Our motor customers turn the commutators of small brushed armatures and then check them with a dial gauge, which misses the odd high copper bar. I'd like us to offer a bench-top commutator roundness tester. You lay the armature in, it gets turned, and you get runout against its bearing seats, roundness and bar-to-bar steps, repeating within 0.5 micron. Think 60 a year, at no more than €9,000 each in parts and labour.

It should take seats of 4 to 18 mm, not always equal at the two ends, 90 to 240 mm apart. Stacks are 30 to 70 mm in diameter, commutators 15 to 40 mm, and the measured track is 15 to 35 mm inboard of the nearer seat's middle. The heaviest piece is 2.5 kg. Turning speed 15 to 50 rpm, about 200 pieces an hour by hand. Anything lifted on every cycle must need less than 30 N and stay up by itself. Changing to another type mustn't need special parts. It has to take standard gauging probes with an 8 mm stem, and our 19-inch 4U panel computer (front 483 x 177, holes 465 x 101.6).

It will stand near lathes, with vibration and copper dust about. There's 230 V but no compressed air. Bench space is 700 wide, 1100 deep and 1050 high, and the bench takes 125 kg. It needs an emergency stop and has to pass CE. We have our own milling, turning, grinding, fitting and wiring. Foundries, moulders, sheet-metal, plastics and stone shops, printers, platers, hardeners and the usual catalogue suppliers are all within reach.

---

## What the numbers ask for

The heaviest armature weighs 25 N. With about 6 N from its drive, the supports carry some 30 N. That is little, so movement in the measuring path matters more than strength. Hands load the machine harder: I allow 150 N on any handle.

At 200 pieces an hour each takes 18 s. Three turns at 50 rpm take 3.6 s, so loading must be quick and open from above.

## Choosing the layout

| Question | Taken | Rejected, and why |
|---|---|---|
| Hold the work | two Vs under the bearing seats | centres: a centre hole 0.01 mm off adds 0.02 mm of runout |
| Turn it | flat belt over the stack | chuck or air spindle: clamping on every piece, its own runout, and cost or air we don't have |
| Read it | probe from below, on the right support | probe on the lifting arm: reads through a hinge and a sliding head |
| Base | granite, 500 x 400 x 50, 29 kg | 100 thick: adds 29 kg to an estimated 100, over the bench's 125; cast iron of the same size: 72 kg |
| Computer | above and behind the gauge | beside it: 590 + 483 = 1073 wide, against 700 |
| Hood | slotted aluminium profile, flat windows | moulded hood: tools to pay off over 60 a year |

The computer's 483 mm front sets 510 mm between the posts. With 40 mm profile the frame is 590 wide.

## Keeping the measuring path short

A steel rail, dowelled to the granite, carries two carriages on a prism with 60° flanks. An M8 lever clamps each through a T-slot, whose solid floor keeps the squeeze from closing the rail. The V faces can stand 52 to 316 mm apart. Probe, stage and right V share one carriage, so moving it doesn't disturb their alignment.

Each 90° V has carbide pads from 1 to 13 mm up its flanks. A journal touches at half its diameter, so 4 to 18 mm touches at 2 to 9 mm. Jack screws move each V ±10 mm. An 18 mm journal lies 7.1 mm higher than an 8 mm one, so the axis can return to 145 mm above the stone.

The probe stage moves ±12 mm about the setting for a 23 mm commutator, which reaches 47 mm. The probe holder slides so that the tip stands 9 to 39 mm from the right V's face, or 12 to 42 from the middle of its blade.

## Turning without pushing

A 12 N elastic belt bends 27° over a 55 mm stack and presses with 2 x 12 x sin 13.5° = 5.6 N. The worst journal friction is about 30 x 1.41 x 0.15 x 9 mm = 57 N mm. The belt slips at about 4 N, or 110 N mm on that stack, so it drives the work and yet pulls only lightly at a hand. A 30 mm stack gets 4 x 15 = 60 N mm; even as solid steel 240 long it weighs 13 N and asks (13 + 6) x 1.41 x 0.15 x 9 = 36.

The shaft must also stay against an end stop. A spring at the far end would need setting for every length. Instead column, head and arm stand 0.5° askew: π x 55 x tan 0.5° = 1.5 mm of feed a turn. A pin in the column's foot sets the angle, and dowels in the stone keep it true to about ±0.35°.

## An arm that lifts and stays

The arm hinges behind the work and lifts 40°. A disc spring of 950 N presses a friction washer: about 5.5 N m, against 2.1 N m of arm weight. Lifting takes (5.5 + 2.1) / 0.315 = 24 N at the grip.

A hardened dog meets a 10 mm pin at both ends. Its lever is only 7.3 mm, so 150 N on the grip, less what the brake takes, puts about 6 kN on them; hence alloy steel.

For other stacks the whole head moves 60 mm on a 40 mm column, 4 mm a turn of the handwheel. Stacks of 30 to 70 mm need 20 mm of that.

## Dust, mains and fingers

Computer and mains gear sit in a steel cabinet with a keyed, sealed door. A filter fan of 25 m³/h would hold 120 W to about 14 K above the room in free flow; the mats will raise that, so the rise has to be measured against the computer's limit. The emergency stop works through a two-channel safety relay that cuts both motor supply lines. The hood's front stays open for loading.

Hair or a sleeve could be drawn in at the belt's lower idlers, so the arm's cover closes them off. Its arch is 104 mm wide and clears a 70 mm stack by 17 mm; at 184 mm it would bare parts of both idlers. A rib along the arch lets the belt through in two slots. They narrow to 6 mm, 11 mm short of the nip, where ISO 13857 asks for 10.

## Pieces and how to make them

| Pieces | Material | Process, and what it asks |
|---|---|---|
| Slab | granite | sawn, drilled, lapped; threads in bonded inserts |
| Rail, carriages, V-plates, probe bracket and holder | C45, nickel | milled; run-out grooves where the rail's flanks are ground |
| Column | C45, chrome | turned and ground |
| Height screw, its nut | C45; bronze CuSn12 | turned |
| Pivot shaft, hub, stop dog | 42CrMo4 | turned or milled |
| Column foot and head, arm cover, pulley carrier | 6061-T6 | milled from solid; cutter-sized corners, no pattern to pay for |
| Frame | 6063-T6 profile | sawn, drilled, tapped |
| Windows; decks | polycarbonate; phenolic laminate | routed flat |
| Cabinet | DC01 sheet 1.5 | lasered, folded, welded |

We buy probe, rack stage, stepper, belt, bearings, clamp levers, disc spring, hinges, connectors and electrics.

## Building it up

1. Build the table on trestles, with every bolt that enters from below, and set it on the bench.
2. Lower the slab into its feet and level it.
3. Fit the rail with its clamp shoes, then both supports.
4. Fit column, head and pivot, then height screw and handwheel.
5. Screw on the arm cover, then the carrier with motor, idlers and belt.
6. Slide the bare hood frame on from behind and bolt it down.
7. Fit cabinet, roof, windows and door; wire, align and calibrate.

## Check against the brief

| Target | Verdict |
|---|---|
| Seats 4 to 18 mm, unequal | met: they touch at 2 to 9 mm, on pads from 1 to 13; each V has its own jack and needs 7.1 of its 10 mm |
| Seats 90 to 240 mm apart | met in part: the supports reach 58 to 322 between blade middles, but at the wide end the belt misses some short stacks |
| Stack 30 to 70 mm | met: a 70 mm stack with a 15 mm commutator clears the probe holder by about 5 mm. It would touch the probe stage only within 19 mm of the right V's face; the track lies at least 15 - 3 = 12 mm from there, and end turns as on the 55 mm sample, 13 mm from commutator to stack, put the stack at 25 or more |
| Commutator 15 to 40 mm | met, to 47 |
| Track 15 to 35 mm from seat | met, 12 to 42 |
| 2.5 kg; 15 to 50 rpm | to be tested; 50 rpm on a 70 mm stack asks 117 rpm of the motor |
| Runout, roundness, bar steps | not shown: there's no encoder, and the program that must find turns and bars from the slots isn't in the model yet |
| Repeat within 0.5 micron | to be tested |
| 200 an hour | to be tested |
| Lift under 30 N, stays up | 24 N calculated; to be tested |
| No special parts per type | met, all by adjustment |
| 8 mm probe, 4U computer | met: bore 8 H7; front 483 x 177, holes 465 x 101.6 |
| 700 x 1100 x 1050 | met: 596 x 989 x 923 over screws and handle |
| 125 kg | about 100 estimated; to be weighed |
| 230 V, no air | met: 230 V inlet, all drives electric or by hand |
| Vibration, copper dust | to be tested |
| Emergency stop; CE | stop fitted and idler nips covered; CE isn't shown: risk assessment, electrical and EMC tests and technical file are to be done |
| €9,000 | not costed: parts and hours have to be added up before release; belt drive, plain Vs, profile hood and parts without tooling serve it |

Trade-offs, and what they leave open:

- The belt has a fixed place along the rail. With seats 240 mm apart it runs 62 to 144 mm from the right V's face, and a short stack outside that band can't be driven. For this the rail is 430 mm long and runs to 10 mm from the stone's left edge; 50 mm less at that end would start the band at 62 + 50 = 112 mm. A question to the buyer: do any armatures this long have their whole stack outside 62 to 144 mm? The answer isn't in yet; if some do, the column needs a second place on the stone.
- Clamping a carriage shifts its V by a few microns, so the probe is zeroed after locking and checked on a master each shift.
- The belt's run over the stack stays exposed, without an interlock, and the low slip force has to justify that. Loose hair can still follow the belt into a slot of the cover, so the manual asks for it to be tied back. That doesn't close the hazard: either the risk assessment clears it, or the hood gets an interlocked front guard, which it lacks so far.
- The belt clears the cover's rib by 0.9 mm. With the head set more than a turn of the handwheel too low, it rubs there. The column still needs a scale of stack diameters to set the head by.
- Changing the belt means taking out seven screws and the whole drive.

design.py (build123d, millimetres) builds the pieces and their assembly, and ends with product, the parts list, where each made piece names the folder of its shop programs. Its other words: bodies: what moves as one, the first standing still; joins: how the copies of a body hold; joints: a tree, each at 0 in the pose drawn; after: joints that move first; stops: copies that meet at the end of a range; couples: gears, screws, belts and cables; cables: drawn only; order: each copy with the way it comes from, and how far; show: about six seconds of the product at work; carries: the load of its use; yearly: how many are made in a year; spec: the ratings, loads, sizes and flows of such a product; drives: what moves each axis; tools: tool points with their payload; unit: two parts of one bought reducer or screw; harnesses: wires and cables with their ends, holds and runs, cut to length. Part 1 of 6:

FILE: design.py
"""Commutator roundness tester: a belt-driven V-block gauge on granite, in a hood of aluminium profile."""

import functools
import math

from build123d import *


X, Y, Z = Vector(1, 0, 0), Vector(0, 1, 0), Vector(0, 0, 1)
LEFT, RIGHT = -1, 1
SIDES = (LEFT, RIGHT)
EDGE = 1
PRESS, DOWEL_PRESS = 0.01, 0.02  # interference of bearing seats (N7) and dowel holes in aluminium
DRILL_POINT = 140
ROOT_R = 0.5  # inside corners of hardened pieces

# x runs along the rail from the stone's middle, y rearward from the rail's front face; heights count from the top of the stone.
STONE_Z = 180  # above the bench

# Slab
SLAB_W, SLAB_D, SLAB_T, SLAB_Y = 500, 400, 50, 123
SLAB_FOOT_X, SLAB_FOOT_DY, SLAB_FOOT_D, SLAB_FOOT_H = 187, 148, 50, 38
CUP_D, CUP_FLOOR, SLAB_THREAD_L, FOOT_SET_L, STRIP_GAP = 24, 24, 16, 16, 7
LEVEL_L, LEVEL_HEAD_D, LEVEL_SOLE_D, LEVEL_NECK_D, LEVEL_NECK_Z, LEVEL_FLATS, LEVEL_FLATS_Z = 56, 22, 10, 16, (4, 11), 19, (15, 23)
FOOT_SET_Z = CUP_FLOOR + sum(LEVEL_NECK_Z) / 2
INSERT_L, INSERT_SINK, INSERT_D, GLUE_GAP = 25, 0.5, {8: 16, 16: 30}, 0.2
DOWEL_D, DOWEL_L, DOWEL_IN, DOWEL_GLUE_GAP = 8, 24, 16, 0.05  # ISO 2338 h8, under rail and column foot
DOWEL_SEAT_D, DOWEL_SEAT_L, DOWEL_FLOAT, RAIL_DOWEL_X = 8.02, 9, 2, 125  # 8 F7

# Rail and scale
RAIL_L, RAIL_W, RAIL_H, RAIL_SCREW_X, RAIL_SCREW_Z = 430, 42, 24, 205, 15
RAIL_X, RAIL_Y = -25, RAIL_W / 2  # its middle: it runs further left, to bring long armatures under the belt
PRISM_L, PRISM_W, PRISM_TOP, PRISM_ANGLE = 390, 34, 41, 60
RELIEF_R, RELIEF_DEPTH = 1, 0.3  # the grinding wheel runs out at the foot of each flank
RELIEF_Z = RAIL_H + RELIEF_R - RELIEF_DEPTH
RELIEF_Y = PRISM_W / 2 + (RELIEF_R - RELIEF_DEPTH) * math.tan(math.radians(PRISM_ANGLE / 2))
STUD_SLOT_W, SLOT_END = 8.4, 181
CUTTER_ENTRY_D = 12.5  # lets the T-slot cutter in at the slot's left end
TEE_W, TEE_Z = 14, (20, 32)
SHOE_L, SHOE_W, SHOE_H, SHOE_WINDOW_L = 20, 13.6, 11, 22
STUD_TRAVEL = SLOT_END - (SHOE_L - TEE_W) / 2
RAIL_EARTH_AT, RAIL_EARTH_L = (-145, RAIL_W / 2, 12), 12
SCALE_H, SCALE_T, SCALE_Z, SCALE_SPAN, SCALE_ZERO, SCALE_SCREW_X = 18, 0.5, 13, 400, -205, 210
SCALE_THREAD_L = 6.5

# Carriages
CARRIAGE_X = {LEFT: -71, RIGHT: 64}
CARRIAGE_W, CARRIAGE_FRONT, CARRIAGE_BACK, CARRIAGE_TOP = 40, -29, 67, 115
TOE_TOP, TOE_BEVEL, LIP_Z, HEEL_Z = 56, (8, 11), 15, 52
UPRIGHT_FOOT_Y, UPRIGHT_TOP_Y, SEAM_Z, SEAM_DEPTH = 30, 36, 93, 0.4
SEAM_Y = UPRIGHT_FOOT_Y + (UPRIGHT_TOP_Y - UPRIGHT_FOOT_Y) * (SEAM_Z - TOE_TOP) / (CARRIAGE_TOP - TOE_TOP) + SEAM_DEPTH
GUIDE_X, GUIDE_W, GUIDE_NECK, GUIDE_LIP, GUIDE_DEPTH, GUIDE_PLAY = 12, 14, 8, 4, 13, 0.1
V_LOCK_Y, V_LOCK_Z = 58.5, 82
V_TRAVEL, V_GROOVE, V_SET_L, V_LOCK_SINK = 10, 1.5, 16, 8
V_LOCK_IN = CARRIAGE_W - GUIDE_X - GUIDE_W / 2 + V_GROOVE - V_LOCK_SINK
V_KNOB_D, V_KNOB_T, V_KNOB_L, V_KNOB_STUD = 28, 8, 37, 23.5
JACK_Y, JACK_SINK, JACK_HEAD_T = 48, 3.5, 4
JACK_L, JACK_JOURNAL_D, JACK_JOURNAL_L, JACK_NECK_D, JACK_GROOVE_W, JACK_SOCKET_L = 38, 5, 8, 3, 3.4, 2.5
JACK_BORE, JACK_ROOM_DEPTH, JACK_NUT_Z, JACK_NUT_L, JACK_HOLE_D, JACK_HOLE_L, JACK_KEEPER_L = 5.2, 24, 88, 17, 7.5, 7, 4
JACK_Z = CARRIAGE_TOP - JACK_SINK
LEVER_ANGLE, LEVER_L, LEVER_STUD = {LEFT: 225, RIGHT: 242}, 63, 35

# Work, V-plates and axial stop
WORK_Y, WORK_Z = 101, 145
JOURNAL_D, STACK_D, STACK_L, COMMUTATOR_D, COMMUTATOR_X, SHAFT_X = 8, 55, 34, 23, (13, 36), (-75, 54)
COILS, COIL_D = 12, 6
COMMUTATOR_HUB_D, COMMUTATOR_HUB_OUT, INSULATOR_T = 19, 2, 2
V_FACE_X = {side: CARRIAGE_X[side] - side * CARRIAGE_W / 2 for side in SIDES}
V_BLADE_T, V_PLATE_D, V_TOP, V_BOTTOM = 6, 26, 6, -89
V_APEX = -JOURNAL_D / 2 * math.sqrt(2)
V_BODY = {LEFT: (40, -17, -11, 12), RIGHT: (30, -31, -22, 18)}  # width, shoulder, root of the blade, toe of its slope
V_FILLET, UPRIGHT_FILLET = 6.5, 4.5  # cutter radii
V_RELIEF, V_GROOVE_W, V_HOLE_D, V_HOLE_L = 3, 6.2, 2, 1.5
TONGUE_L, TONGUE_NECK = GUIDE_DEPTH - 0.2, GUIDE_NECK - 0.2
SEAT_TOP, TOE_Z, LIP_Y = PRISM_TOP + 1.2, RAIL_H + 1, -RAIL_W / 2 - 1.5
PAD_FROM, PAD_L, PAD_T = 1, 12, 2  # up the flank from the apex, for journals of 3 to 24
BAR_L, BAR_W, BAR_Z, BAR_POST_L, BAR_POST_TOP = 77, 20, (-19, -10), 14, 8
BAR_SCREW_Y, BAR_THREAD_L = 5, 7
ROD_D, ROD_L, ROD_HEAD_D, ROD_HEAD_T, BALL_D = 10, 87, 18, 3, 20
SLIDE_PLAY = 0.04
UNDERCUT, UNDERCUT_SLOPE = (0.8, 0.3, 2.5), math.tan(math.radians(15))  # DIN 509 E 0.8 x 0.3
BAR_X = V_FACE_X[RIGHT] + V_BLADE_T
BALL_X = BAR_X + BAR_L - BAR_POST_L / 2

# Probe and its stage
STAGE_PLATE_T, STAGE_Y, STAGE_W, STAGE_Z = 10, 71, 28, (48, 115)
STAGE_X = V_FACE_X[RIGHT] - STAGE_PLATE_T
STAGE_BASE_T, STAGE_T, SLIDER_Z = 9, 26, (60, 101)
STAGE_TRAVEL, STAGE_PER_TURN = 12, 18
PINION_X, PINION_Z, GIB_SCREWS, GIB_PITCH, GIB_HEAD_D = -20.5, 77, 6, 10, 3.8
STAGE_LOCK_X, STAGE_LOCK_Z, STAGE_LOCK_L, STAGE_LOCK_IN = -14, 94, 8, 6
PLATE_SCREWS, STAGE_SCREWS, BRACKET_SCREWS = ((-2, 70), (-2, 96)), (56, 107), (68, 92)
STAGE_RIDGE, STAGE_SCREW_SEAT, PLATE_SINK, BRACKET_SINK = 15, 4, 4.5, 10
PROBE_X, PROBE_D, PROBE_TOP, PROBE_L, PROBE_TRAVEL = 31, 8, 113, 58, 2
BRACKET_T, BRACKET_BEVEL, SLIT, CROSS_SLIT = 16, 3, 1, 1.5
BRACKET_SEAT = BRACKET_SINK - STAGE_T - BRACKET_T
BRACKET_X = STAGE_X - STAGE_T - BRACKET_T - PROBE_X  # its left face; bracket and holder count from the probe's axis
BRACKET_END, BRACKET_WEB, BRACKET_CORNER, LEDGE_W, LEDGE_Z = 7, 8, 5.5, 14, (72, 85)
HOLDER_FRONT, HOLDER_BACK, PROBE_CLAMP = -8, 30, (10, 93)
HOLDER_RANGE, HOLDER_LOCK_X, HOLDER_LOCK_Y = (-26, 4), -7, 22  # the tip stands 9 to 39 from the right V's face
TENON_W, TENON_H, TENON_WAY_H, NUT_WAY_Z = 8, 2, 2.5, (76, 80)
SQUARE_NUT_W, SQUARE_NUT_T = 7, 2.2  # DIN 562 M4
NUT_WAY_Y = HOLDER_LOCK_Y - SQUARE_NUT_W / 2 - GUIDE_PLAY

# Cable anchors of probe and motor
ANCHOR_FLANGE, ANCHOR_L, ANCHOR_W, ANCHOR_WAIST, ANCHOR_TIE_AT = 8, 22, 10, (6, 5), 15.5
PROBE_ANCHOR_X, PROBE_ANCHOR_TOP, PROBE_ANCHOR_SCREWS, PROBE_TIE_Z = (-19, -2), 102, ((-13, 88), (-13, 98)), 22
MOTOR_ANCHOR_W, MOTOR_ANCHOR_OFFSET, ANCHOR_THREAD_L = 39, 3.2, 6
PROBE_CABLE_D, MOTOR_CABLE_D, BUTTON_CABLE_D = 3.8, 5.3, 6.3

# Column
COLUMN_X, COLUMN_Y, COLUMN_D = 67, 255, 40
COLUMN_Z = (5, 243)
SKEW = 0.5  # of column, head and arm to the rail: the belt draws the work against the stop rod
SKEW_PIN_D, SKEW_PIN_L, SKEW_PIN_R, SKEW_NOTCH_DEPTH = 5, 10, 16.5, 6.5
FOOT_W, FOOT_H, FOOT_NOTCH, FOOT_FLANGE, FOOT_SLIT_Z, FOOT_SCREW, FOOT_SCREW_Z = 80, 81, 20, 12, 37, 30, 8.5
FOOT_CORNER, FOOT_CLAMP_X, FOOT_CLAMP_Z, FOOT_SLIT_X, RIM_EDGE = 6.5, 31, (46, 71), -15, 0.8
FOOT_SEAT_D, FOOT_CLAMP_SINK, FOOT_SAW_D, FOOT_SAW_X, HEAD_SAW_D = 18, 1, 125, 31, 100
FOOT_SAW_Z = FOOT_SLIT_Z - 0.5 + FOOT_SAW_D / 2
HEAD_W, HEAD_FRONT, HEAD_BACK, HEAD_Z, HEAD_H, HEAD_SLIT_Z = 56, -40, 68, 157, 62, 35
HEAD_CLAMP_Y, HEAD_CLAMP_Z, HEAD_SLIT_Y = -30, 18, 24
HEAD_TOP = HEAD_Z + HEAD_H
CROSS_SAW_D, ARBOR_D = 125, 25  # the saw of the cross slits, led round the jaws
ARBOR_OUT = ARBOR_D / 2 + 1
SAW_REACH = math.sqrt((CROSS_SAW_D / 2) ** 2 - ARBOR_OUT ** 2)
HEAD_RANGE, HEAD_THREAD_L, KEY_Z, KEY_W, KEY_DEPTH = (-32, 28), 18, 206, 6, 4
HEAD_TRAVEL = HEAD_RANGE[1] - HEAD_RANGE[0]
KEY_HEAD_D, KEY_HEAD_T, KEY_SLOT_W, KEY_SLOT_DEPTH = 13, 4, 1.5, 2
SLEEVE_D, SLEEVE_H, SLEEVE_FLANGE_D, SLEEVE_FLANGE_T, SLEEVE_FLATS = 50, 84, 70, 8, 54
SLEEVE_SCREW_R, SLEEVE_SCREW_ANGLES, SLEEVE_SCREW_Z, SLEEVE_SINK_D = 30, (60, 120, 240, 300), 3.5, 7.5
NUT_Z = HEAD_TOP + SLEEVE_H
NUT_FLANGE_D, NUT_FLANGE_T, NUT_SCREW_R, NUT_SCREW_ANGLES = 45, 5, 18, (0, 90, 180, 270)
NUT_D, NUT_L, NUT_THREAD_L = 27, 20, 11
SCREW_D, LEAD, FLANK_ANGLE, THREAD_DEPTH, FLANK_PLAY, THREAD_CHAMFER = 20, 4, 30, 2.25, 0.2, 2.5  # Tr20x4, ISO 2904
THREAD_TIP = (LEAD + FLANK_PLAY) / 2 - 2 * (THREAD_DEPTH - LEAD / 4) * math.tan(math.radians(FLANK_ANGLE / 2))
SCREW_Z, SCREW_COLLAR, SCREW_NECK_D, SCREW_THREAD_Z, THRUST_T, SEAT_CORNER = 237, 6, 12, 15, 2, 1
SCREW_GROOVE_Z = SCREW_THREAD_Z - LEAD // 2  # where the first turn of each groove starts, on +x
NUT_GROOVE_Z = (SCREW_Z + SCREW_THREAD_Z - NUT_Z) % LEAD - NUT_L - LEAD
KEEPER_D, KEEPER_T, KEEPER_SCREW_R, KEEPER_THREAD_L, END_FLOAT = 39, 4, 14, 10, 0.3
WHEEL_Z, WHEEL_HUB_D, WHEEL_HUB_H, WHEEL_D, WHEEL_T, WHEEL_SET_Z = 345, 35, 18, 63, 15, 9
WHEEL_BORE, WHEEL_BORE_L, WHEEL_FLAT, WHEEL_FLAT_Z, WHEEL_SET_L = 12, 24, 5, 3, 12
CRANK_R, CRANK_ANGLE, CRANK_D = 23, 165, 15
CRANK_L, CRANK_THREAD_L, CRANK_SINK = 45, 16, 9

# Arm: places are (y, z) from the pivot
PIVOT_Y, PIVOT_Z = 290, 172
PIVOT_D = 12
BUSH_BORE, BUSH_D, BUSH_L, BUSH_FLANGE_D, BUSH_FLANGE_T, BUSH_OVERSIZE = 14, 16, 17, 22, 1, 0.05  # ISO 3547, in a bore of H7
ARM_LIFT = 40
ARM_X, ARM_W, ARM_FRONT, ARM_BACK, ARM_BOTTOM, ARM_TOP, ARM_CORNER, ARM_RIM = -35, 48, -330, 22, -23, 52, 7, 1.5
ARCH_Y = WORK_Y - PIVOT_Y
COVER_ARCH, CARRIER_ARCH = (104, 96, 15.5), (130, 50, 8)  # mouth, crown, height of the crown
NIP_GUARD = ((69, -21), (57, -16), (45, -16), (45, -6), (55, -10), (55, 19.5))  # half of the rib along the cover's arch, with the belt's slot
ARM_WALL, ARM_FLOOR, CARRIER_T, POCKET_R = 4, 5, 6, 6.5
CARRIER_SCREWS = ((-322, 15), (-260, 44), (-160, 44), (-70, 44), (14, 30), (-40, -15))
TOP_SCREW_AT = (CARRIER_T / 2, ARCH_Y)
CARRIER_PLAY, CARRIER_THREAD_L = 0.2, 7
GRIP_AT, GRIP_D, GRIP_L = (-315, 36), 19, 50
HUB_D, HUB_T, HUB_SPIGOT, HUB_SCREW_R, HUB_NOSE_D, HUB_FLATS = 44, 6, 20, 17.5, 20, 16.9
BRAKE_D, LINING_BORE, LINING_T, PRESSURE_T, SPRING_H = 40, 25, 2, 3, 1.5
HUB_X = ARM_X + ARM_W
HEAD_X = (COLUMN_X - HEAD_W / 2, COLUMN_X + HEAD_W / 2)
PIVOT_L = HEAD_X[1] - HUB_X + 3
HUB_SEAT = HEAD_X[0] - HUB_X - LINING_T - PRESSURE_T - SPRING_H
HUB_L = HEAD_X[0] - HUB_X - BUSH_FLANGE_T - 0.5
HUB_SPIGOT_L, HUB_WASHER_D, HUB_WASHER_T, END_THREAD_L = 4, 18, 3, 10
HUB_KEY_AT, HUB_KEY_L, HUB_KEY_W, SHAFT_KEYWAY, HUB_KEYWAY = 13, 22, 4, 2.5, 1.8  # DIN 6885 4 x 4
DOG_T, DOG_H, DOG_Y, DOG_GAP, DOG_SCREW_Z = 10, 30, (-22, 16), 1.5, 9.5
COLLAR_D, COLLAR_T, COLLAR_THREAD_L, DOG_HOLE = 26, 5, 9, 4.2
DOG_SEAT = BUSH_FLANGE_T + COLLAR_T - DOG_GAP
STOP_PIN_D, STOP_PIN_L, STOP_PIN_OUT = 10, 50, 18
STOP_PIN_Z = (DOG_H + STOP_PIN_D) / 2
STOP_PIN_Y = round(STOP_PIN_Z * math.tan(math.radians(ARM_LIFT / 2)), 1)

# Belt drive
BELT_X, BELT_W, BELT_T = -12, 8, 1
STACK_Y = ARCH_Y + (COLUMN_X - BELT_X) * math.tan(math.radians(SKEW))  # where the work's axis crosses the belt's plane
IDLER_SPAN, IDLER_Z = 138, -4
IDLERS = (*[(ARCH_Y + side * IDLER_SPAN / 2, IDLER_Z) for side in SIDES], (-295, 25))  # the last one tensions the belt
IDLER_D, IDLER_W, IDLER_BEARING, TENSION_TRAVEL = 20, 14, (5, 13, 4, 7.6), 8  # 695
IDLER_LIP, IDLER_LIP_D, AXLE_THREAD_L, AXLE_GROOVE_W = 1, 11, 7, 0.75
TRACK_W, CROWN_R, FLANGE_FLARE, TRACK_CORNER = 11, 50, 0.5, 0.5
CROWN = CROWN_R - math.sqrt(CROWN_R ** 2 - (TRACK_W / 2) ** 2)  # 0.3, as ISO 22
AXLE_D, AXLE_FLATS, AXLE_FLATS_Z = 12, 10, -13
IDLER_BEARING_Z = (IDLER_LIP - IDLER_W / 2, IDLER_W / 2 - IDLER_BEARING[2])
MOTOR_AT, PULLEY_D, PULLEY_HUB_D, PULLEY_HUB_L, PULLEY_SET_L, FLANGE_H = (-34, 15), 30, 16, 9, 6, 2
MOTOR_W, MOTOR_L, MOTOR_HOLES, MOTOR_PILOT, MOTOR_SHAFT_D, MOTOR_SHAFT_L = 42, 40, 31, 22, 5, 24  # NEMA 17
MOTOR_FLAT, MOTOR_OUTLET_D, MOTOR_OUTLET_L, MOTOR_THREAD_L, PILOT_BORE = 2, 6, 6, 5.5, MOTOR_PILOT + 0.1

# Table and hood
PROFILE, DOOR_PROFILE = 40, 30
SLOTS = {40: (8.2, 4.5, 12.25, 20, 6.8), 30: (6.2, 3, 9.75, 16.3, 5)}  # slots I8 and I6: mouth, lip, floor, width, core
BOLTS = {40: (8, 14, 16), 30: (6, 10, 12)}  # thread, depth of the counterbore, depth of the end threads
INNER_W, TABLE_TOP, HOOD_FRONT, HOOD_BACK = 510, -110, -86, 664
TABLE_FRONT = -286
MID_Z, ROOF_Z = 440, 720  # middles of the upper rails
HALF = PROFILE / 2
INNER_X = INNER_W / 2
FRAME_X = INNER_X + HALF
POST_Y = (HOOD_FRONT + HALF, HOOD_BACK - HALF)
INNER_Y = (HOOD_FRONT + PROFILE, HOOD_BACK - PROFILE)
INNER_D = INNER_Y[1] - INNER_Y[0]
HOOD_Y = (HOOD_FRONT + HOOD_BACK) / 2
POST_Z = TABLE_TOP + PROFILE
POST_L = ROOF_Z - HALF - POST_Z
SILL_TOP = POST_Z + PROFILE
TABLE_CROSS_Y = (TABLE_FRONT + HALF, SLAB_Y - SLAB_FOOT_DY, SLAB_Y + SLAB_FOOT_DY, POST_Y[1])
BENCH_FOOT_Y, HOOD_BOLT_Y, SHELF_Y = (-220, 600), (HOOD_Y - 265, HOOD_Y + 265), (360, 604)
SILL_BOLT_Y, WINDOW_POST_Y = (HOOD_Y - 160, HOOD_Y + 160), 330
BOND_Y, BOND_PLATE_W, BOND_PLATE_T = 235, 24, 3
BENCH_FOOT_H, BENCH_STUD_L = STONE_Z + TABLE_TOP - PROFILE, 10
PANEL_T, PANEL_GAP, BLOCK_H, BLOCK_SCREW_Z, MAT_T, MAT_MARGIN, CAP_T = 5, 1, 25, 17, 2, 10, 3
WINDOW_H, UPPER_WINDOW_H = MID_Z - HALF - SILL_TOP, ROOF_Z - MID_Z - PROFILE
UPPER_WINDOW_L = WINDOW_POST_Y - HALF - INNER_Y[0]
POST_BLOCK_Z = 80
WINDOW_HOLE = 7  # gives the polycarbonate room to grow
SIDE_BLOCK_DY, UPPER_BLOCK_DY, DECK_BLOCK_X, CUBE_WALL, TIE_MOUNT_H = 220, 120, 140, 6, 5

# Rear door
DOOR_W, DOOR_Z, DOOR_PANEL_T, GASKET_LIP = 504, -27, 3, 5
DOOR_H, DOOR_HINGE_Z, HANDLE_Z, HANDLE_HOLES, MAGNET_X = 484, (65, 365), 215, 100, -190
HINGE_OFFSET, HINGE_HOLE_X, HINGE_HOLE_Z, HINGE_H = 6, 19, 15, 50
DOOR_SWING = 180  # until the hinge's leaves lie on each other
LUG_T, STRIKE_T, MAGNET_HOLES, GASKET_SQUEEZE = 5, 1.5, 44, 0.45
DOOR_Y = HOOD_BACK - DOOR_PROFILE / 2
STILE_X = (DOOR_W - DOOR_PROFILE) / 2
DOOR_CLEAR = (DOOR_W - 2 * DOOR_PROFILE, DOOR_H - 2 * DOOR_PROFILE)

# Control cabinet: places count from the middle of its lower front edge
CABINET_Y, CABINET_Z = SHELF_Y[0] - HALF, MID_Z + HALF
CABINET_W, CABINET_D, CABINET_H, SHEET = 504, 324, 236, 1.5
RACK_W, RACK_H, RACK_T, RACK_HOLES, COMPUTER_Z = 483, 177, 6, (465, 101.6), 95  # 19 inch, 4U
SCREEN, SCREEN_AT, ROCKER_AT = (180, 134), (-30, 4), (192, -55)
COMPUTER_BODY, SCREEN_T = (430, 166, 95), 4.5
HATCH_X, HATCH_Z, HATCH_W, HATCH_H, HATCH_GAP, HATCH_HINGE_DZ, LOCK_X = -15, 118, 360, 216, 2, 65, -168
HATCH_HINGE_X = HATCH_X + (HATCH_W - HATCH_GAP) / 2
HATCH_FLANGE, BUFFER_D, BUFFER_H, BUFFER_STUD_L, BUFFER_DZ = 20, 16, 20, 10, 85
BUFFER_EDGE = Vector(FRAME_X - BUFFER_D / 2 - HATCH_HINGE_X, BUFFER_H - HINGE_OFFSET)  # from the hinges' axis
HATCH_SWING = 180 - math.degrees(math.atan2(BUFFER_EDGE.Y, BUFFER_EDGE.X) - math.asin(HINGE_OFFSET / BUFFER_EDGE.length))
JAMB_W, JAMB_H, JAMB_CLEAR, SEAL_W, SEAL_T, PAN_GAP = 370, 226, (340, 196), 10, 6, 0.2
HINGE_POST_X, HINGE_POST_D = (HATCH_X + JAMB_W / 2 + 2, CABINET_W / 2 - SHEET), 22
VENT_AT, VENT_CUTOUT, VENT_FLANGE, VENT_T, VENT_DEPTH = {LEFT: (80, 110), RIGHT: (225, 175)}, 92, 109, 5, 19
FAN_W, FAN_DEPTH, FAN_LEAD_AT = 80, 44, (-40, 0, -32)
CABINET_SCREW_X, SOCKET_X, SOCKET_Y = 235, 233, {"Button": 70, "Probe": 140, "Motor": 220}
SOCKET_CODES = {"Button": ("A", 8), "Probe": ("A", 5), "Motor": ("B", 5)}  # coding to IEC 61076-2-101, and poles
ISOLATOR_AT, ISOLATOR_W, ISOLATOR_L, ISOLATOR_PITCH, ISOLATOR_PORT_Z = (-162, 206), 40, 58, 10, -48
ISOLATOR_BUSH, ISOLATOR_SPIGOT, ISOLATOR_SPINDLE_L = (22, 8), (14, 16), 24  # size across, and depth behind the fascia
INLET_AT, INLET_L, INLET_TABS = (-228, 60), 24, {"L": (7, -6), "N": (-7, -6), "PE": (0, 8)}
COMPUTER_MAINS, COMPUTER_USB = (-198, 62), (198, -45)  # in its rear face
FLOOR_STUDS, DOOR_STUD = ((-205, 235), (-225, 186), (190, 275), (198, 242)), (120, 100)  # earth of inlet, DIN rail, door and motor
MOUNT_Y, MOUNT_W, MOUNT_H = 170, 336, 190
PLATE_POST_X, PLATE_POST_Z, PLATE_POST_W, PLATE_POST_D = (-90, 90), (38, 155), 28, 14
ROW_Z, DIN_X, DIN_L, DIN_HOLES, DRIVER_X, DRIVER_HOLES, BOARD_X = 96.5, -90, 150, 120, 30, 78, 122
DUCT_Z, DUCT_L, DUCT_W, DUCT_H, DUCT_HOLES, DUCT_PITCH = (17.5, 175.5), 320, 25, 40, 260, 20
LOWER, UPPER = 0, 1
BOARD_W, BOARD_H, BOARD_T, BOARD_HOLES, STANDOFF_L = 80, 100, 1.6, (70, 90), 8
LOCK_D, LOCK_L, INLET_CUTOUT, SOCKET_IN, SOCKET_OUT, STANDOFF_D = 19, 25, (27.5, 31.5), 14, 12, 4.2
LOCK_FLATS, CAM_W, CAM_FLAT, CAM_RAMP = 16, 22, 10, 3
CAM_Z = (-LOCK_L - 2.5, -LOCK_L - 0.5)
JAMB_DEPTH = -CAM_Z[1]
DEVICE_HOLE, DEVICE_NOTCH = 22.5, (3.2, 13)  # 22 mm device, IEC 60947-5-1; width and reach of its notch
DIN_ROW = ("End stop", "Terminal block", "Breaker", "Power supply", "Stop relay", "End stop")
DIN_SIZES = {  # width, height, depth of shoulder and nose
    "End stop": (8, 44, 28, 35), "Breaker": (36, 84, 50, 70), "Terminal block": (16, 68, 40, 46), "Power supply": (52, 90, 36, 58), "Stop relay": (22.5, 87, 96, 121)}
DIN_PORTS = {  # rows of screw terminals: middle of the mouths, poles, pitch
    "Breaker": {"in": ((18, 42, 20), 2, 18), "out": ((18, -42, 20), 2, 18)},
    "Terminal block": {"in": ((8, -34, 16), 3, 5), "supply": ((8, -24, 30), 3, 5), "computer": ((8, 24, 30), 3, 5)},
    "Power supply": {"in": ((31, -45, 24), 2, 7.5), "board": ((31, 45, 24), 2, 5), "relay": ((11, 45, 24), 2, 5), "fan": ((46, 45, 24), 2, 5)},
    "Stop relay": {"in": ((11.25, 35.5, 72), 2, 7), "out": ((11.25, -43.5, 56), 2, 7), "board": ((11.25, -35.5, 72), 4, 5), "buttons": ((11.25, -27.5, 88), 6, 3.5)}}
DRIVER_SIZE, DRIVER_PORT_Z = (68, 55, 23), 13
DRIVER_PORTS = {"signal": (-10, 1, 4, 3.81), "power": (12, -1, 2, 5.08), "motor": (-10, -1, 4, 5.08)}  # x, side, poles, pitch
BEZEL_H, BUTTON_STROKE, GLAND_L = 8, 4, 18
STATION_Z, STATION_W, STATION_H, STATION_Y, STATION_HOLES, BUTTON_Z = 520, 70, 160, (-25, 30), 176, (50, 0, -50)

# Metric fasteners by thread
PITCH = {3: 0.5, 4: 0.7, 5: 0.8, 6: 1, 8: 1.25, 16: 2}
CLEAR = {3: 3.4, 4: 4.5, 5: 5.5, 6: 6.6, 8: 9}
COUNTERBORE = {3: 6.5, 4: 8, 5: 10, 6: 11, 8: 14}
COUNTERSINK = {3: 6.72, 5: 11.2}  # ISO 10642
CAP_HEAD = {3: (5.5, 2.5), 4: (7, 3), 5: (8.5, 4), 6: (10, 5), 8: (13, 6)}
BUTTON_HEAD = {3: (5.7, 2), 4: (7.6, 2.5), 5: (9.5, 3), 8: (14, 5)}
TOOTHED_T, EARTH_NUT, TERMINAL_T = 0.6, (5, 8, 4.7), 0.8  # DIN 6798 A 5.3, ISO 4032 M5, DIN 46237 ring terminal
TERMINAL_Z = SHEET + TOOTHED_T + EARTH_NUT[2]
LOCK_WASHER = {5: (5.1, 8.8, 1.6), 8: (8.1, 12.7, 2)}  # DIN 7980
M4_WASHER = (4.3, 9, 0.8)  # ISO 7089
CLINCH = {4: (5.4, 7.9), 5: (6.4, 8.7)}

ON_BASE = (Align.CENTER, Align.CENTER, Align.MIN)


# ---------------------------------------------------------------- features

def facing(point, way, across=None):
    """The place at point whose z is way and whose x is across."""
    return Plane(origin=point, x_dir=across, z_dir=way).location


def polar(radius, angle, z=0):
    return Vector(radius * math.cos(math.radians(angle)), radius * math.sin(math.radians(angle)), z)


def corners(width, height):
    return [(u * width / 2, v * height / 2) for v in SIDES for u in SIDES]


def both_ways(size):
    return (-size / 2, size / 2)


def mirrored(half):
    """A closed outline from its right half."""
    return [*half, *[(-u, v) for u, v in reversed(half) if u]]


def outline(plane, points):
    with BuildSketch(plane, mode=Mode.PRIVATE) as sketch:
        Polygon(*points, align=None)
    return sketch.sketch


def double_d(diameter, flats):
    """A circle with two flats along x."""
    with BuildSketch(mode=Mode.PRIVATE) as sketch:
        Circle(diameter / 2)
        Rectangle(2 * diameter, flats, mode=Mode.INTERSECT)
    return sketch.sketch


def prism(plane, points, span, mode=Mode.ADD):
    """Extrudes an outline between two offsets of its plane."""
    extrude(outline(plane.offset(min(span)), points), abs(span[1] - span[0]), dir=plane.z_dir, mode=mode)


def turned(points, mode=Mode.ADD):
    """Revolves an outline of (radius, z) about z."""
    revolve(outline(Plane.XZ, points), Axis.Z, mode=mode)


def block(xs, ys, zs, mode=Mode.ADD):
    with Locations(tuple(sum(span) / 2 for span in (xs, ys, zs))):
        Box(*(abs(span[1] - span[0]) for span in (xs, ys, zs)), mode=mode)


def boss(point, way, diameter, length, mode=Mode.ADD):
    with Locations(facing(point, way)):
        Cylinder(diameter / 2, length, align=ON_BASE, mode=mode)


def bore(point, way, diameter, depth):
    boss(point, way, diameter, depth, Mode.SUBTRACT)


def drilled(point, way, diameter, depth):
    """A blind hole that ends in the drill's point."""
    bore(point, way, diameter, depth)
    with Locations(facing(Vector(point) + way * depth, way)):
        Cone(diameter / 2, 0, diameter / 2 / math.tan(math.radians(DRILL_POINT / 2)), align=ON_BASE, mode=Mode.SUBTRACT)


def core_hole(thread):
    return round(thread - PITCH[thread] + 0.01, 1)


def tapped(point, way, thread, depth):
    """A blind thread, with its core hole three pitches deeper."""
    drilled(point, way, core_hole(thread), depth + 3 * PITCH[thread])
    bore(point, way, thread, depth)


def counterbored(point, way, thread, sink, depth):
    bore(point, way, CLEAR[thread], depth)
    bore(point, way, COUNTERBORE[thread], sink)


def countersink(point, way, diameter):
    with Locations(facing(point, way)):
        Cone(diameter / 2, 0, diameter / 2, align=ON_BASE, mode=Mode.SUBTRACT)


def slot(point, way, along, travel, width, depth, mode=Mode.SUBTRACT):
    with BuildSketch(Plane(origin=point, x_dir=along, z_dir=way), mode=Mode.PRIVATE) as sketch:
        SlotCenterToCenter(travel, width)
    extrude(sketch.sketch, depth, dir=way, mode=mode)


def dowel_seats(along, span):
    """A reamed hole and a short slot in the sole, z = 0, for two of the slab's dowels."""
    drilled(-along * span / 2, Z, DOWEL_D - 0.2, DOWEL_SEAT_L + 2)
    bore(-along * span / 2, Z, DOWEL_SEAT_D, DOWEL_SEAT_L)
    slot(along * span / 2, Z, along, DOWEL_FLOAT, DOWEL_SEAT_D, DOWEL_SEAT_L)


def hexagon(flats, span, mode=Mode.ADD):
    prism(Plane.XY, [tuple(polar(flats / math.sqrt(3), 60 * k))[:2] for k in range(6)], span, mode)


def rim(builder, axis, end):
    """The outer edges of the first (0) or last (-1) face along an axis."""
    return builder.faces().filter_by(axis).sort_by(axis)[end].outer_wire().edges()


def folded(plane, path, span):
    """Sheet along a path on its outer face, bent left at each corner with an inside radius of one thickness."""
    with BuildSketch(plane.offset(span[0]), mode=Mode.PRIVATE) as sketch:
        with BuildLine():
            FilletPolyline(*path, radius=2 * SHEET)
            offset(amount=SHEET, side=Side.LEFT)
        make_face()
    extrude(sketch.sketch, span[1] - span[0], dir=plane.z_dir)


def pan(width, height, depth):
    """Sheet folded up on all four sides, its outer face on z = 0. The corners are welded shut and dressed"""
    for plane, across, along in ((Plane.XZ, width, height), (Plane.YZ, height, width)):
        folded(plane, [(-across / 2, depth), (-across / 2, 0), (across / 2, 0), (across / 2, depth)], both_ways(along - 4 * SHEET - 2 * PAN_GAP))
    for side in SIDES:
        block((side * width / 2, side * (width / 2 - SHEET)), both_ways(height - 2 * SHEET - 2 * PAN_GAP), (3 * SHEET, depth))
        block(both_ways(width - 2 * SHEET - 2 * PAN_GAP), (side * height / 2, side * (height / 2 - SHEET)), (3 * SHEET, depth))


def tie_tongue(plane):
    """Trims an anchor's flange to a waisted tongue along the plane's y, on which a tie holds the cable."""
    waist, (near, far) = ANCHOR_WAIST[0] / 2, (ANCHOR_TIE_AT + v for v in both_ways(ANCHOR_WAIST[1]))
    half = ANCHOR_W / 2
    with BuildSketch(plane, mode=Mode.PRIVATE) as scrap:
        with Locations((0, ANCHOR_FLANGE)):
            Rectangle(2 * PROBE_ANCHOR_TOP, ANCHOR_L, align=(Align.CENTER, Align.MIN))
        Polygon(*mirrored([(half, 0), (half, near), (waist, near), (waist, far), (half, far), (half, ANCHOR_L - EDGE), (half - EDGE, ANCHOR_L)]),
                align=None, mode=Mode.SUBTRACT)
    extrude(scrap.sketch, SHEET, both=True, mode=Mode.SUBTRACT)


def thread_groove(root, mouth):
    """One turn of a trapezoidal groove between two radii; screw and nut each give half of the flank play."""
    pitch_r = (SCREW_D - LEAD / 2) / 2
    lean = math.copysign(math.tan(math.radians(FLANK_ANGLE / 2)), mouth - root)
    at_root, at_mouth = ((LEAD + FLANK_PLAY) / 4 + (r - pitch_r) * lean for r in (root, mouth))
    with BuildPart(mode=Mode.PRIVATE) as groove:
        with BuildLine() as path:
            Helix(LEAD, LEAD, pitch_r)
        sweep(outline(Plane.XZ, [(root, -at_root), (mouth, -at_mouth), (mouth, at_mouth), (root, at_root)]), path.line, is_frenet=True)
    return groove.part


# ---------------------------------------------------------------- standard parts

def shank(thread, length):
    lead_in = min(0.12 * thread, 0.6)
    return [(0, -length), (thread / 2 - lead_in, -length), (thread / 2, lead_in - length)]


@functools.cache
def make_cap_screw(thread, length):
    head, key = CAP_HEAD[thread]
    with BuildPart() as screw:
        turned([*shank(thread, length), (thread / 2, 0), (head / 2, 0), (head / 2, 0.9 * thread), (0.45 * head, thread), (0, thread)])
        hexagon(key, (0.45 * thread, thread), Mode.SUBTRACT)
    return screw.part


@functools.cache
def make_button_screw(thread, length):
    head, key = BUTTON_HEAD[thread]
    high = 0.55 * thread
    with BuildPart() as screw:
        with BuildSketch(Plane.XZ):
            with BuildLine():
                Polyline((0.22 * head, high), (0, high), *shank(thread, length), (thread / 2, 0), (head / 2, 0), (head / 2, 0.15 * high))
                RadiusArc((0.22 * head, high), (head / 2, 0.15 * high), 0.6 * head)
            make_face()
        revolve(axis=Axis.Z)
        hexagon(key, (0.4 * high, high), Mode.SUBTRACT)
    return screw.part


@functools.cache
def make_countersunk_screw(thread, length):
    with BuildPart() as screw:
        turned([*shank(thread, length), (thread / 2, -0.62 * thread), (1.12 * thread, 0), (0, 0)])
        hexagon(BUTTON_HEAD[thread][1], (-0.44 * thread, 0), Mode.SUBTRACT)
    return screw.part


@functools.cache
def make_set_screw(thread, length):
    with BuildPart() as screw:
        turned([*shank(thread, length), (thread / 2, 0), (0, 0)])
        hexagon(thread / 2, (-0.39 * length, 0), Mode.SUBTRACT)
    return screw.part


@functools.cache
def make_nut(thread, flats, height):
    with BuildPart() as nut:
        hexagon(flats, (0, height))
        bore((0, 0, 0), Z, thread, height)
    return nut.part


@functools.cache
def make_ring(inside, outside, height):
    with BuildPart() as ring:
        boss((0, 0, 0), Z, outside, height)
        bore((0, 0, 0), Z, inside, height)
    return ring.part


@functools.cache
def make_lock_washer(thread):
    """As fitted, pressed flat."""
    _, outside, height = LOCK_WASHER[thread]
    with BuildPart() as washer:
        add(make_ring(*LOCK_WASHER[thread]))
        block((0, outside), both_ways(0.6), (0, height), Mode.SUBTRACT)
    return washer.part


def make_inner_ring(bearing):
    inside, _, width, shoulder = bearing
    return make_ring(inside, shoulder, width)


def make_outer_ring(bearing):
    _, outside, width, shoulder = bearing
    return make_ring(shoulder + 0.1, outside, width)


@functools.cache
def make_clinch_nut(thread):
    neck, body = CLINCH[thread]
    with BuildPart() as nut:
        turned([(thread / 2, -0.9), (neck / 2, -0.9), (neck / 2, 0), (body / 2, 0), (body / 2, 2), (thread / 2, 2)])
    return nut.part


# ---------------------------------------------------------------- slab

SLAB_FEET = [(x, SLAB_Y + y) for x, y in corners(2 * SLAB_FOOT_X, 2 * SLAB_FOOT_DY)]
RAIL_SCREWS = [(RAIL_X + side * RAIL_SCREW_X, RAIL_Y) for side in SIDES]
FOOT_SCREWS = [(COLUMN_X + x, COLUMN_Y + y) for x, y in corners(2 * FOOT_SCREW, 2 * FOOT_SCREW)]
DOWELS = [*[(RAIL_X + side * RAIL_DOWEL_X, RAIL_Y) for side in SIDES], *[(COLUMN_X, COLUMN_Y + side * FOOT_SCREW) for side in SIDES]]


def make_slab():
    """29 kg; two slings pass under it between the feet and lower it onto the open table. Its four dowels hold the belt's skew within 0.35 degree."""
    with BuildPart() as slab:
        block(both_ways(SLAB_W), both_ways(SLAB_D), (-SLAB_T, 0))
        chamfer(slab.edges(), 1.5)
        for x, y in RAIL_SCREWS + FOOT_SCREWS:
            bore((x, y - SLAB_Y, 0), -Z, INSERT_D[8], INSERT_L + INSERT_SINK)
        for x, y in DOWELS:
            bore((x, y - SLAB_Y, 0), -Z, DOWEL_D + DOWEL_GLUE_GAP, DOWEL_IN)
        for x, y in SLAB_FEET:
            bore((x, y - SLAB_Y, -SLAB_T), Z, INSERT_D[16], INSERT_L + INSERT_SINK)
    return slab.part


@functools.cache
def make_insert(thread):
    """Tapped through; two grooves key it into the epoxy."""
    radius = (INSERT_D[thread] - GLUE_GAP) / 2
    with BuildPart() as insert:
        Cylinder(radius, INSERT_L, align=ON_BASE)
        chamfer(insert.edges().filter_by(GeomType.CIRCLE), 0.5)
        for z in (6, 16):
            turned([(radius - 1, z), (radius, z), (radius, z + 3), (radius - 1, z + 3)], Mode.SUBTRACT)
        bore((0, 0, 0), Z, thread, INSERT_L)
    return insert.part


@functools.cache
def make_slab_foot():
    """A cup that is bolted to the table for good; a levelling screw stands in it."""
    with BuildPart() as foot:
        boss((0, 0, 0), Z, SLAB_FOOT_D, SLAB_FOOT_H)
        chamfer(foot.edges().filter_by(GeomType.CIRCLE), EDGE)
        bore((0, 0, CUP_FLOOR), Z, CUP_D, SLAB_FOOT_H)
        countersink((0, 0, SLAB_FOOT_H), -Z, CUP_D + 2 * EDGE)
        bore((0, 0, FOOT_SET_Z), -X, 6, SLAB_FOOT_D / 2)
        tapped((0, 0, 0), Z, 8, SLAB_THREAD_L)
    return foot.part


@functools.cache
def make_levelling_screw():
    """M16, turned with a spanner between foot and slab. The foot's set screw bears on its neck and keeps it in the cup."""
    head, neck, (low, high), (start, shoulder) = LEVEL_HEAD_D / 2, LEVEL_NECK_D / 2, LEVEL_NECK_Z, LEVEL_FLATS_Z
    with BuildPart() as screw:
        turned([(0, 0), (LEVEL_SOLE_D / 2, 0), (head, EDGE), (head, low), (neck, low), (neck, high), (head, high), (head, start), (6.5, start),
                (6.5, shoulder + 4), (8, shoulder + 5.5), (8, LEVEL_L - 1.5), (6.5, LEVEL_L), (0, LEVEL_L)])
        hexagon(LEVEL_FLATS, LEVEL_FLATS_Z)
    return screw.part


# ---------------------------------------------------------------- rail and supports

def flank(z):
    """The point of the prism's rear flank at a height."""
    return (PRISM_W / 2 - (z - RAIL_H) / math.tan(math.radians(PRISM_ANGLE)), z)


def make_rail():
    """The solid floor of its T-slot takes the squeeze of the carriages on the flanks."""
    with BuildPart() as rail:
        block(both_ways(RAIL_L), both_ways(RAIL_W), (0, RAIL_H))
        chamfer(rim(rail, Axis.Z, -1), EDGE)
        prism(Plane.YZ, mirrored([flank(RAIL_H), flank(PRISM_TOP)]), both_ways(PRISM_L))
        fillet([rail.edges().sort_by_distance((x, 0, RAIL_H))[0] for x in both_ways(PRISM_L)], ROOT_R)
        slot((0, 0, TEE_Z[0]), Z, X, 2 * SLOT_END, TEE_W, TEE_Z[1] - TEE_Z[0])
        slot((0, 0, TEE_Z[0]), Z, X, 2 * SLOT_END, STUD_SLOT_W, PRISM_TOP)
        bore((-SLOT_END, 0, TEE_Z[0]), Z, CUTTER_ENTRY_D, PRISM_TOP)
        slot(((SHOE_WINDOW_L - TEE_W) / 2 - SLOT_END, 0, 0), Z, X, SHOE_WINDOW_L - TEE_W, TEE_W, TEE_Z[0])  # the shoes go in from below
        tapped(RAIL_EARTH_AT, -Y, 5, RAIL_EARTH_L)
        dowel_seats(X, 2 * RAIL_DOWEL_X)
        for side in SIDES:
            bore((-RAIL_L / 2, side * RELIEF_Y, RELIEF_Z), X, 2 * RELIEF_R, RAIL_L)
            counterbored((side * RAIL_SCREW_X, 0, RAIL_H), -Z, 8, RAIL_H - RAIL_SCREW_Z, RAIL_H)
            tapped((side * SCALE_SCREW_X, -RAIL_W / 2, SCALE_Z), Y, 3, SCALE_THREAD_L)
    return rail.part


def scale_ticks():
    """Place and length of each tick: millimetres, half centimetres and centimetres."""
    return [(SCALE_ZERO + mm, 3 if mm % 5 else 5 if mm % 10 else 7) for mm in range(SCALE_SPAN + 1)]


def make_scale():
    with BuildPart() as strip:
        block(both_ways(RAIL_L), both_ways(SCALE_H), (0, SCALE_T))
        for side in SIDES:
            bore((side * SCALE_SCREW_X, 0, 0), Z, CLEAR[3], SCALE_T)
        with BuildSketch(Plane.XY.offset(SCALE_T)):
            for length in {length for _, length in scale_ticks()}:
                with Locations(*[(x, SCALE_H / 2 - EDGE - length / 2) for x, tick in scale_ticks() if tick == length]):
                    Rectangle(0.15, length)
        extrude(amount=-0.3, mode=Mode.SUBTRACT)
    return strip.part


@functools.cache
def make_clamp_shoe():
    """A T-slot nut; the lever's stud still finds it when it lies on the slot's floor."""
    with BuildPart() as shoe:
        slot((0, 0, 0), -Z, X, SHOE_L - SHOE_W, SHOE_W, SHOE_H, Mode.ADD)
        bore((0, 0, 0), -Z, 8, SHOE_H)
    return shoe.part


def make_carriage(side):
    """Rides on the prism's flanks; a T-slot in the upright's back guides the V-plate, which hangs on a jack screw in its top."""
    guide_x = side * (GUIDE_X - CARRIAGE_W / 2)
    with BuildPart() as carriage:
        prism(Plane.YZ, [(CARRIAGE_FRONT, LIP_Z), (LIP_Y, LIP_Z), (LIP_Y, TOE_Z), (-LIP_Y, TOE_Z), (CARRIAGE_BACK, HEEL_Z), (CARRIAGE_BACK, CARRIAGE_TOP),
                         (UPRIGHT_TOP_Y, CARRIAGE_TOP), (UPRIGHT_FOOT_Y, TOE_TOP), (CARRIAGE_FRONT + TOE_BEVEL[0], TOE_TOP),
                         (CARRIAGE_FRONT, TOE_TOP - TOE_BEVEL[1])], both_ways(CARRIAGE_W))
        fillet(carriage.edges().sort_by_distance((0, UPRIGHT_FOOT_Y, TOE_TOP))[0], UPRIGHT_FILLET)
        fillet(carriage.edges().sort_by_distance((0, UPRIGHT_TOP_Y, CARRIAGE_TOP))[0], 3)
        chamfer(rim(carriage, Axis.X, 0) + rim(carriage, Axis.X, -1), EDGE)
        prism(Plane.YZ, mirrored([flank(RAIL_H), flank(SEAT_TOP)]), both_ways(CARRIAGE_W), Mode.SUBTRACT)
        bore((0, 0, TOE_TOP), -Z, STUD_SLOT_W, TOE_TOP - PRISM_TOP)
        tee = mirrored([(GUIDE_NECK / 2, 0), (GUIDE_NECK / 2, GUIDE_LIP), (GUIDE_W / 2, GUIDE_LIP), (GUIDE_W / 2, GUIDE_DEPTH)])
        prism(Plane.XY, [(guide_x + u, CARRIAGE_BACK - v) for u, v in tee], (TOE_Z, CARRIAGE_TOP), Mode.SUBTRACT)
        slot((guide_x, CARRIAGE_BACK, (TOE_Z + JACK_NUT_Z + V_TRAVEL) / 2), -Y, Z, JACK_NUT_Z + V_TRAVEL - TOE_Z, GUIDE_NECK, JACK_ROOM_DEPTH)
        bore((guide_x, JACK_Y, JACK_Z), Z, COUNTERBORE[4], JACK_SINK)
        bore((guide_x, JACK_Y, JACK_Z), -Z, JACK_BORE, JACK_Z - JACK_NUT_Z)
        bore((guide_x, JACK_Y, JACK_Z - JACK_JOURNAL_L / 2), Y, 3, GUIDE_DEPTH)
        lock = (side * CARRIAGE_W / 2, V_LOCK_Y, V_LOCK_Z)
        bore(lock, -side * X, 6, CARRIAGE_W - GUIDE_X)
        drilled(lock, -side * X, CLEAR[6], V_LOCK_SINK)
        if side == RIGHT:
            prism(Plane.YZ, [(SEAM_Y, SEAM_Z), (SEAM_Y - 1, SEAM_Z + 1), (SEAM_Y - 1, SEAM_Z - 1)], both_ways(CARRIAGE_W), Mode.SUBTRACT)
            for y, z in PLATE_SCREWS:
                bore((-CARRIAGE_W / 2, STAGE_Y - RAIL_Y + y, z), X, 4, GUIDE_X)
    return carriage.part


@functools.cache
def make_clamp_lever():
    """Indexing lever with an M8 stud; its handle points along x."""
    with BuildPart() as lever:
        for x, width, low, high in ((2, 17, 12, 29), (9, 15, 18, 31), (17, 13, 22, 33.5), (40, 11.5, 30.5, 41), (LEVER_L, 10, 41.5, 47.5)):
            with BuildSketch(Plane.YZ.offset(x)):
                with Locations((0, (low + high) / 2)):
                    RectangleRounded(width, high - low, 2.5)
        loft()
        fillet(rim(lever, Axis.X, -1), 1.5)
        turned([*shank(8, LEVER_STUD), (4, 0), (7.5, 0), (7.5, 8), (10, 8), (9.5, 29), (7.5, 31), (4.5, 31), (4.5, 33), (3.5, 34), (0, 34)])
        hexagon(4, (31, 34), Mode.SUBTRACT)
    return lever.part


def v_flank(along, under=0):
    """The point of the V's rear flank so far along from the apex, and so far under its face."""
    return ((along + under) / math.sqrt(2), V_APEX + (along - under) / math.sqrt(2))

def make_v_plate(side):
    """A thin blade with a 90 degree V on a T-tongue. The origin is on the work axis, in the face toward the armature."""
    width, shoulder, root, toe = V_BODY[side]
    apex, pad_end = V_APEX - PAD_T * math.sqrt(2), PAD_FROM + PAD_L
    neck, head, front = TONGUE_NECK / 2, (GUIDE_W - GUIDE_PLAY) / 2, -V_PLATE_D / 2
    with BuildPart() as plate:
        body = [(0, V_BOTTOM), (width, V_BOTTOM), (width, shoulder), (toe, shoulder), (V_BLADE_T, root), (V_BLADE_T, V_TOP), (0, V_TOP)]
        prism(Plane.XZ, [(side * x, z) for x, z in body], both_ways(V_PLATE_D))
        chamfer(rim(plate, Axis.Z, -1).sort_by(Axis.X)[-1 if side == RIGHT else 0], 3)
        fillet(plate.edges().filter_by(Axis.Y).filter_by_position(Axis.Z, shoulder, root).filter_by(lambda e: 1 < abs(e.center().X) < width - 1), V_FILLET)
        tee = mirrored([(neck, 0), (neck, GUIDE_LIP + GUIDE_PLAY), (head, GUIDE_LIP + GUIDE_PLAY), (head, TONGUE_L)])
        prism(Plane.XY, [(side * GUIDE_X + u, front - v) for u, v in tee], (V_BOTTOM, shoulder))
        # The pads lie flush in their seats; after brazing, pads and flanks are ground and lapped as one, true to the tongue
        prism(Plane.YZ, mirrored([(0, apex), v_flank(pad_end, PAD_T), v_flank(pad_end), (V_TOP - V_APEX, V_TOP)]), (0, side * V_BLADE_T), Mode.SUBTRACT)
        seat_y, seat_z = v_flank(pad_end, PAD_T)
        fillet([plate.edges().sort_by_distance((side * V_BLADE_T / 2, end * seat_y, seat_z))[0] for end in SIDES], V_RELIEF / 2)
        slot((0, 0, apex + V_RELIEF / 2), side * X, Z, V_RELIEF, V_RELIEF, toe)
        # The lock screw's tip runs in this groove, whose ends limit the travel
        slot((side * (GUIDE_X + GUIDE_W / 2), RAIL_Y + V_LOCK_Y - WORK_Y, V_LOCK_Z - WORK_Z), -side * X, Z, 2 * V_TRAVEL, V_GROOVE_W, V_GROOVE)
        for z in (2, -6):
            drilled((side * V_BLADE_T / 2, front, z), Y, V_HOLE_D, V_HOLE_L)
        drilled((side * GUIDE_X, front - TONGUE_L, JACK_NUT_Z - WORK_Z), Y, JACK_HOLE_D, JACK_HOLE_L)
        if side == RIGHT:
            for y in both_ways(2 * BAR_SCREW_Y):
                bore((0, y, sum(BAR_Z) / 2), X, CLEAR[3], V_BLADE_T)
                countersink((0, y, sum(BAR_Z) / 2), X, COUNTERSINK[3])
        else:
            tapped((0, -2, -66), -X, 4, 8)  # takes a second probe holder
    return plate.part


@functools.cache
def make_wear_pad():
    """As ground; its rounded heel clears the corner of the seat."""
    with BuildPart() as pad:
        block(both_ways(V_BLADE_T), (0, PAD_L), (-PAD_T, 0))
        fillet(pad.edges().sort_by_distance((0, PAD_L, -PAD_T))[0], V_RELIEF / 2 + 0.1)
    return pad.part


@functools.cache
def make_jack_screw():
    """M4 socket screw; a set screw's tip in the groove of its journal keeps it in the carriage. The origin is under its head."""
    (head, key), journal, neck, shoulder = CAP_HEAD[4], JACK_JOURNAL_D / 2, JACK_NECK_D / 2, -JACK_JOURNAL_L
    low, high = (shoulder / 2 + z for z in both_ways(JACK_GROOVE_W))
    with BuildPart() as screw:
        turned([(0, -JACK_L), (1.7, -JACK_L), (2, 0.3 - JACK_L), (2, shoulder - 1.5), (neck, shoulder - 1.5), (neck, shoulder), (journal, shoulder), (journal, low),
                (neck, low), (neck, high), (journal, high), (journal, 0), (head / 2, 0), (head / 2, JACK_HEAD_T - 0.4), (head / 2 - 0.4, JACK_HEAD_T), (0, JACK_HEAD_T)])
        drilled((0, 0, JACK_HEAD_T), -Z, key - 0.1, JACK_SOCKET_L + 0.5)
        hexagon(key, (JACK_HEAD_T - JACK_SOCKET_L, JACK_HEAD_T), Mode.SUBTRACT)
    return screw.part


@functools.cache
def make_jack_nut():
    """A barrel nut that stands out of the V-plate's tongue along z; the origin is on its cross thread."""
    root = JACK_Y - (CARRIAGE_BACK - TONGUE_L + JACK_HOLE_L)
    with BuildPart() as nut:
        boss((0, 0, root), Z, JACK_HOLE_D - 0.1, JACK_NUT_L)
        chamfer(nut.edges().filter_by(GeomType.CIRCLE), 0.3)
        bore((-JACK_HOLE_D / 2, 0, 0), X, 4, JACK_HOLE_D)
    return nut.part


def make_v_knob():
    """M6 thumb screw; the origin is its tip."""
    under = V_KNOB_L - V_KNOB_T
    with BuildPart() as knob:
        boss((0, 0, under), Z, V_KNOB_D, V_KNOB_T)
        chamfer(knob.edges().filter_by(GeomType.CIRCLE), 0.8)
        turned([(0, 0), (2.3, 0), (3, 0.7), (3, V_KNOB_STUD - 2.5), (2.2, V_KNOB_STUD - 2.5), (2.2, V_KNOB_STUD), (6, V_KNOB_STUD), (6, under), (0, under)])
    return knob.part


def make_stop_bar():
    post = BAR_L - BAR_POST_L
    with BuildPart() as bar:
        prism(Plane.XZ, [(0, BAR_Z[0]), (BAR_L, BAR_Z[0]), (BAR_L, BAR_POST_TOP), (post, BAR_POST_TOP), (post, BAR_Z[1]), (0, BAR_Z[1])], both_ways(BAR_W))
        chamfer(rim(bar, Axis.Z, -1), 0.5)
        bore((post, 0, 0), X, ROD_D, BAR_POST_L)
        countersink((BAR_L, 0, 0), -X, ROD_D + 1)
        bore((BALL_X - BAR_X, 0, 0), -Y, 5, BAR_W / 2)
        for y in both_ways(2 * BAR_SCREW_Y):
            tapped((0, y, sum(BAR_Z) / 2), X, 3, BAR_THREAD_L)
    return bar.part


def make_stop_rod():
    """The shaft's end runs on its hardened head; an undercut lets the grinding wheel run out."""
    radius, head, (corner, depth, width) = (ROD_D - SLIDE_PLAY) / 2, ROD_HEAD_D / 2, UNDERCUT
    with BuildPart() as rod:
        turned([(0, 0), (head - 0.5, 0), (head, 0.5), (head, ROD_HEAD_T - 0.5), (head - 0.5, ROD_HEAD_T), (radius - depth, ROD_HEAD_T),
                (radius - depth, ROD_HEAD_T + width - depth / UNDERCUT_SLOPE), (radius, ROD_HEAD_T + width), (radius, ROD_L - EDGE), (radius - EDGE, ROD_L), (0, ROD_L)])
        fillet(rod.edges().filter_by_position(Axis.Z, 1, ROD_HEAD_T + 0.1).filter_by(GeomType.CIRCLE).sort_by(SortBy.RADIUS)[0], corner)
    return rod.part
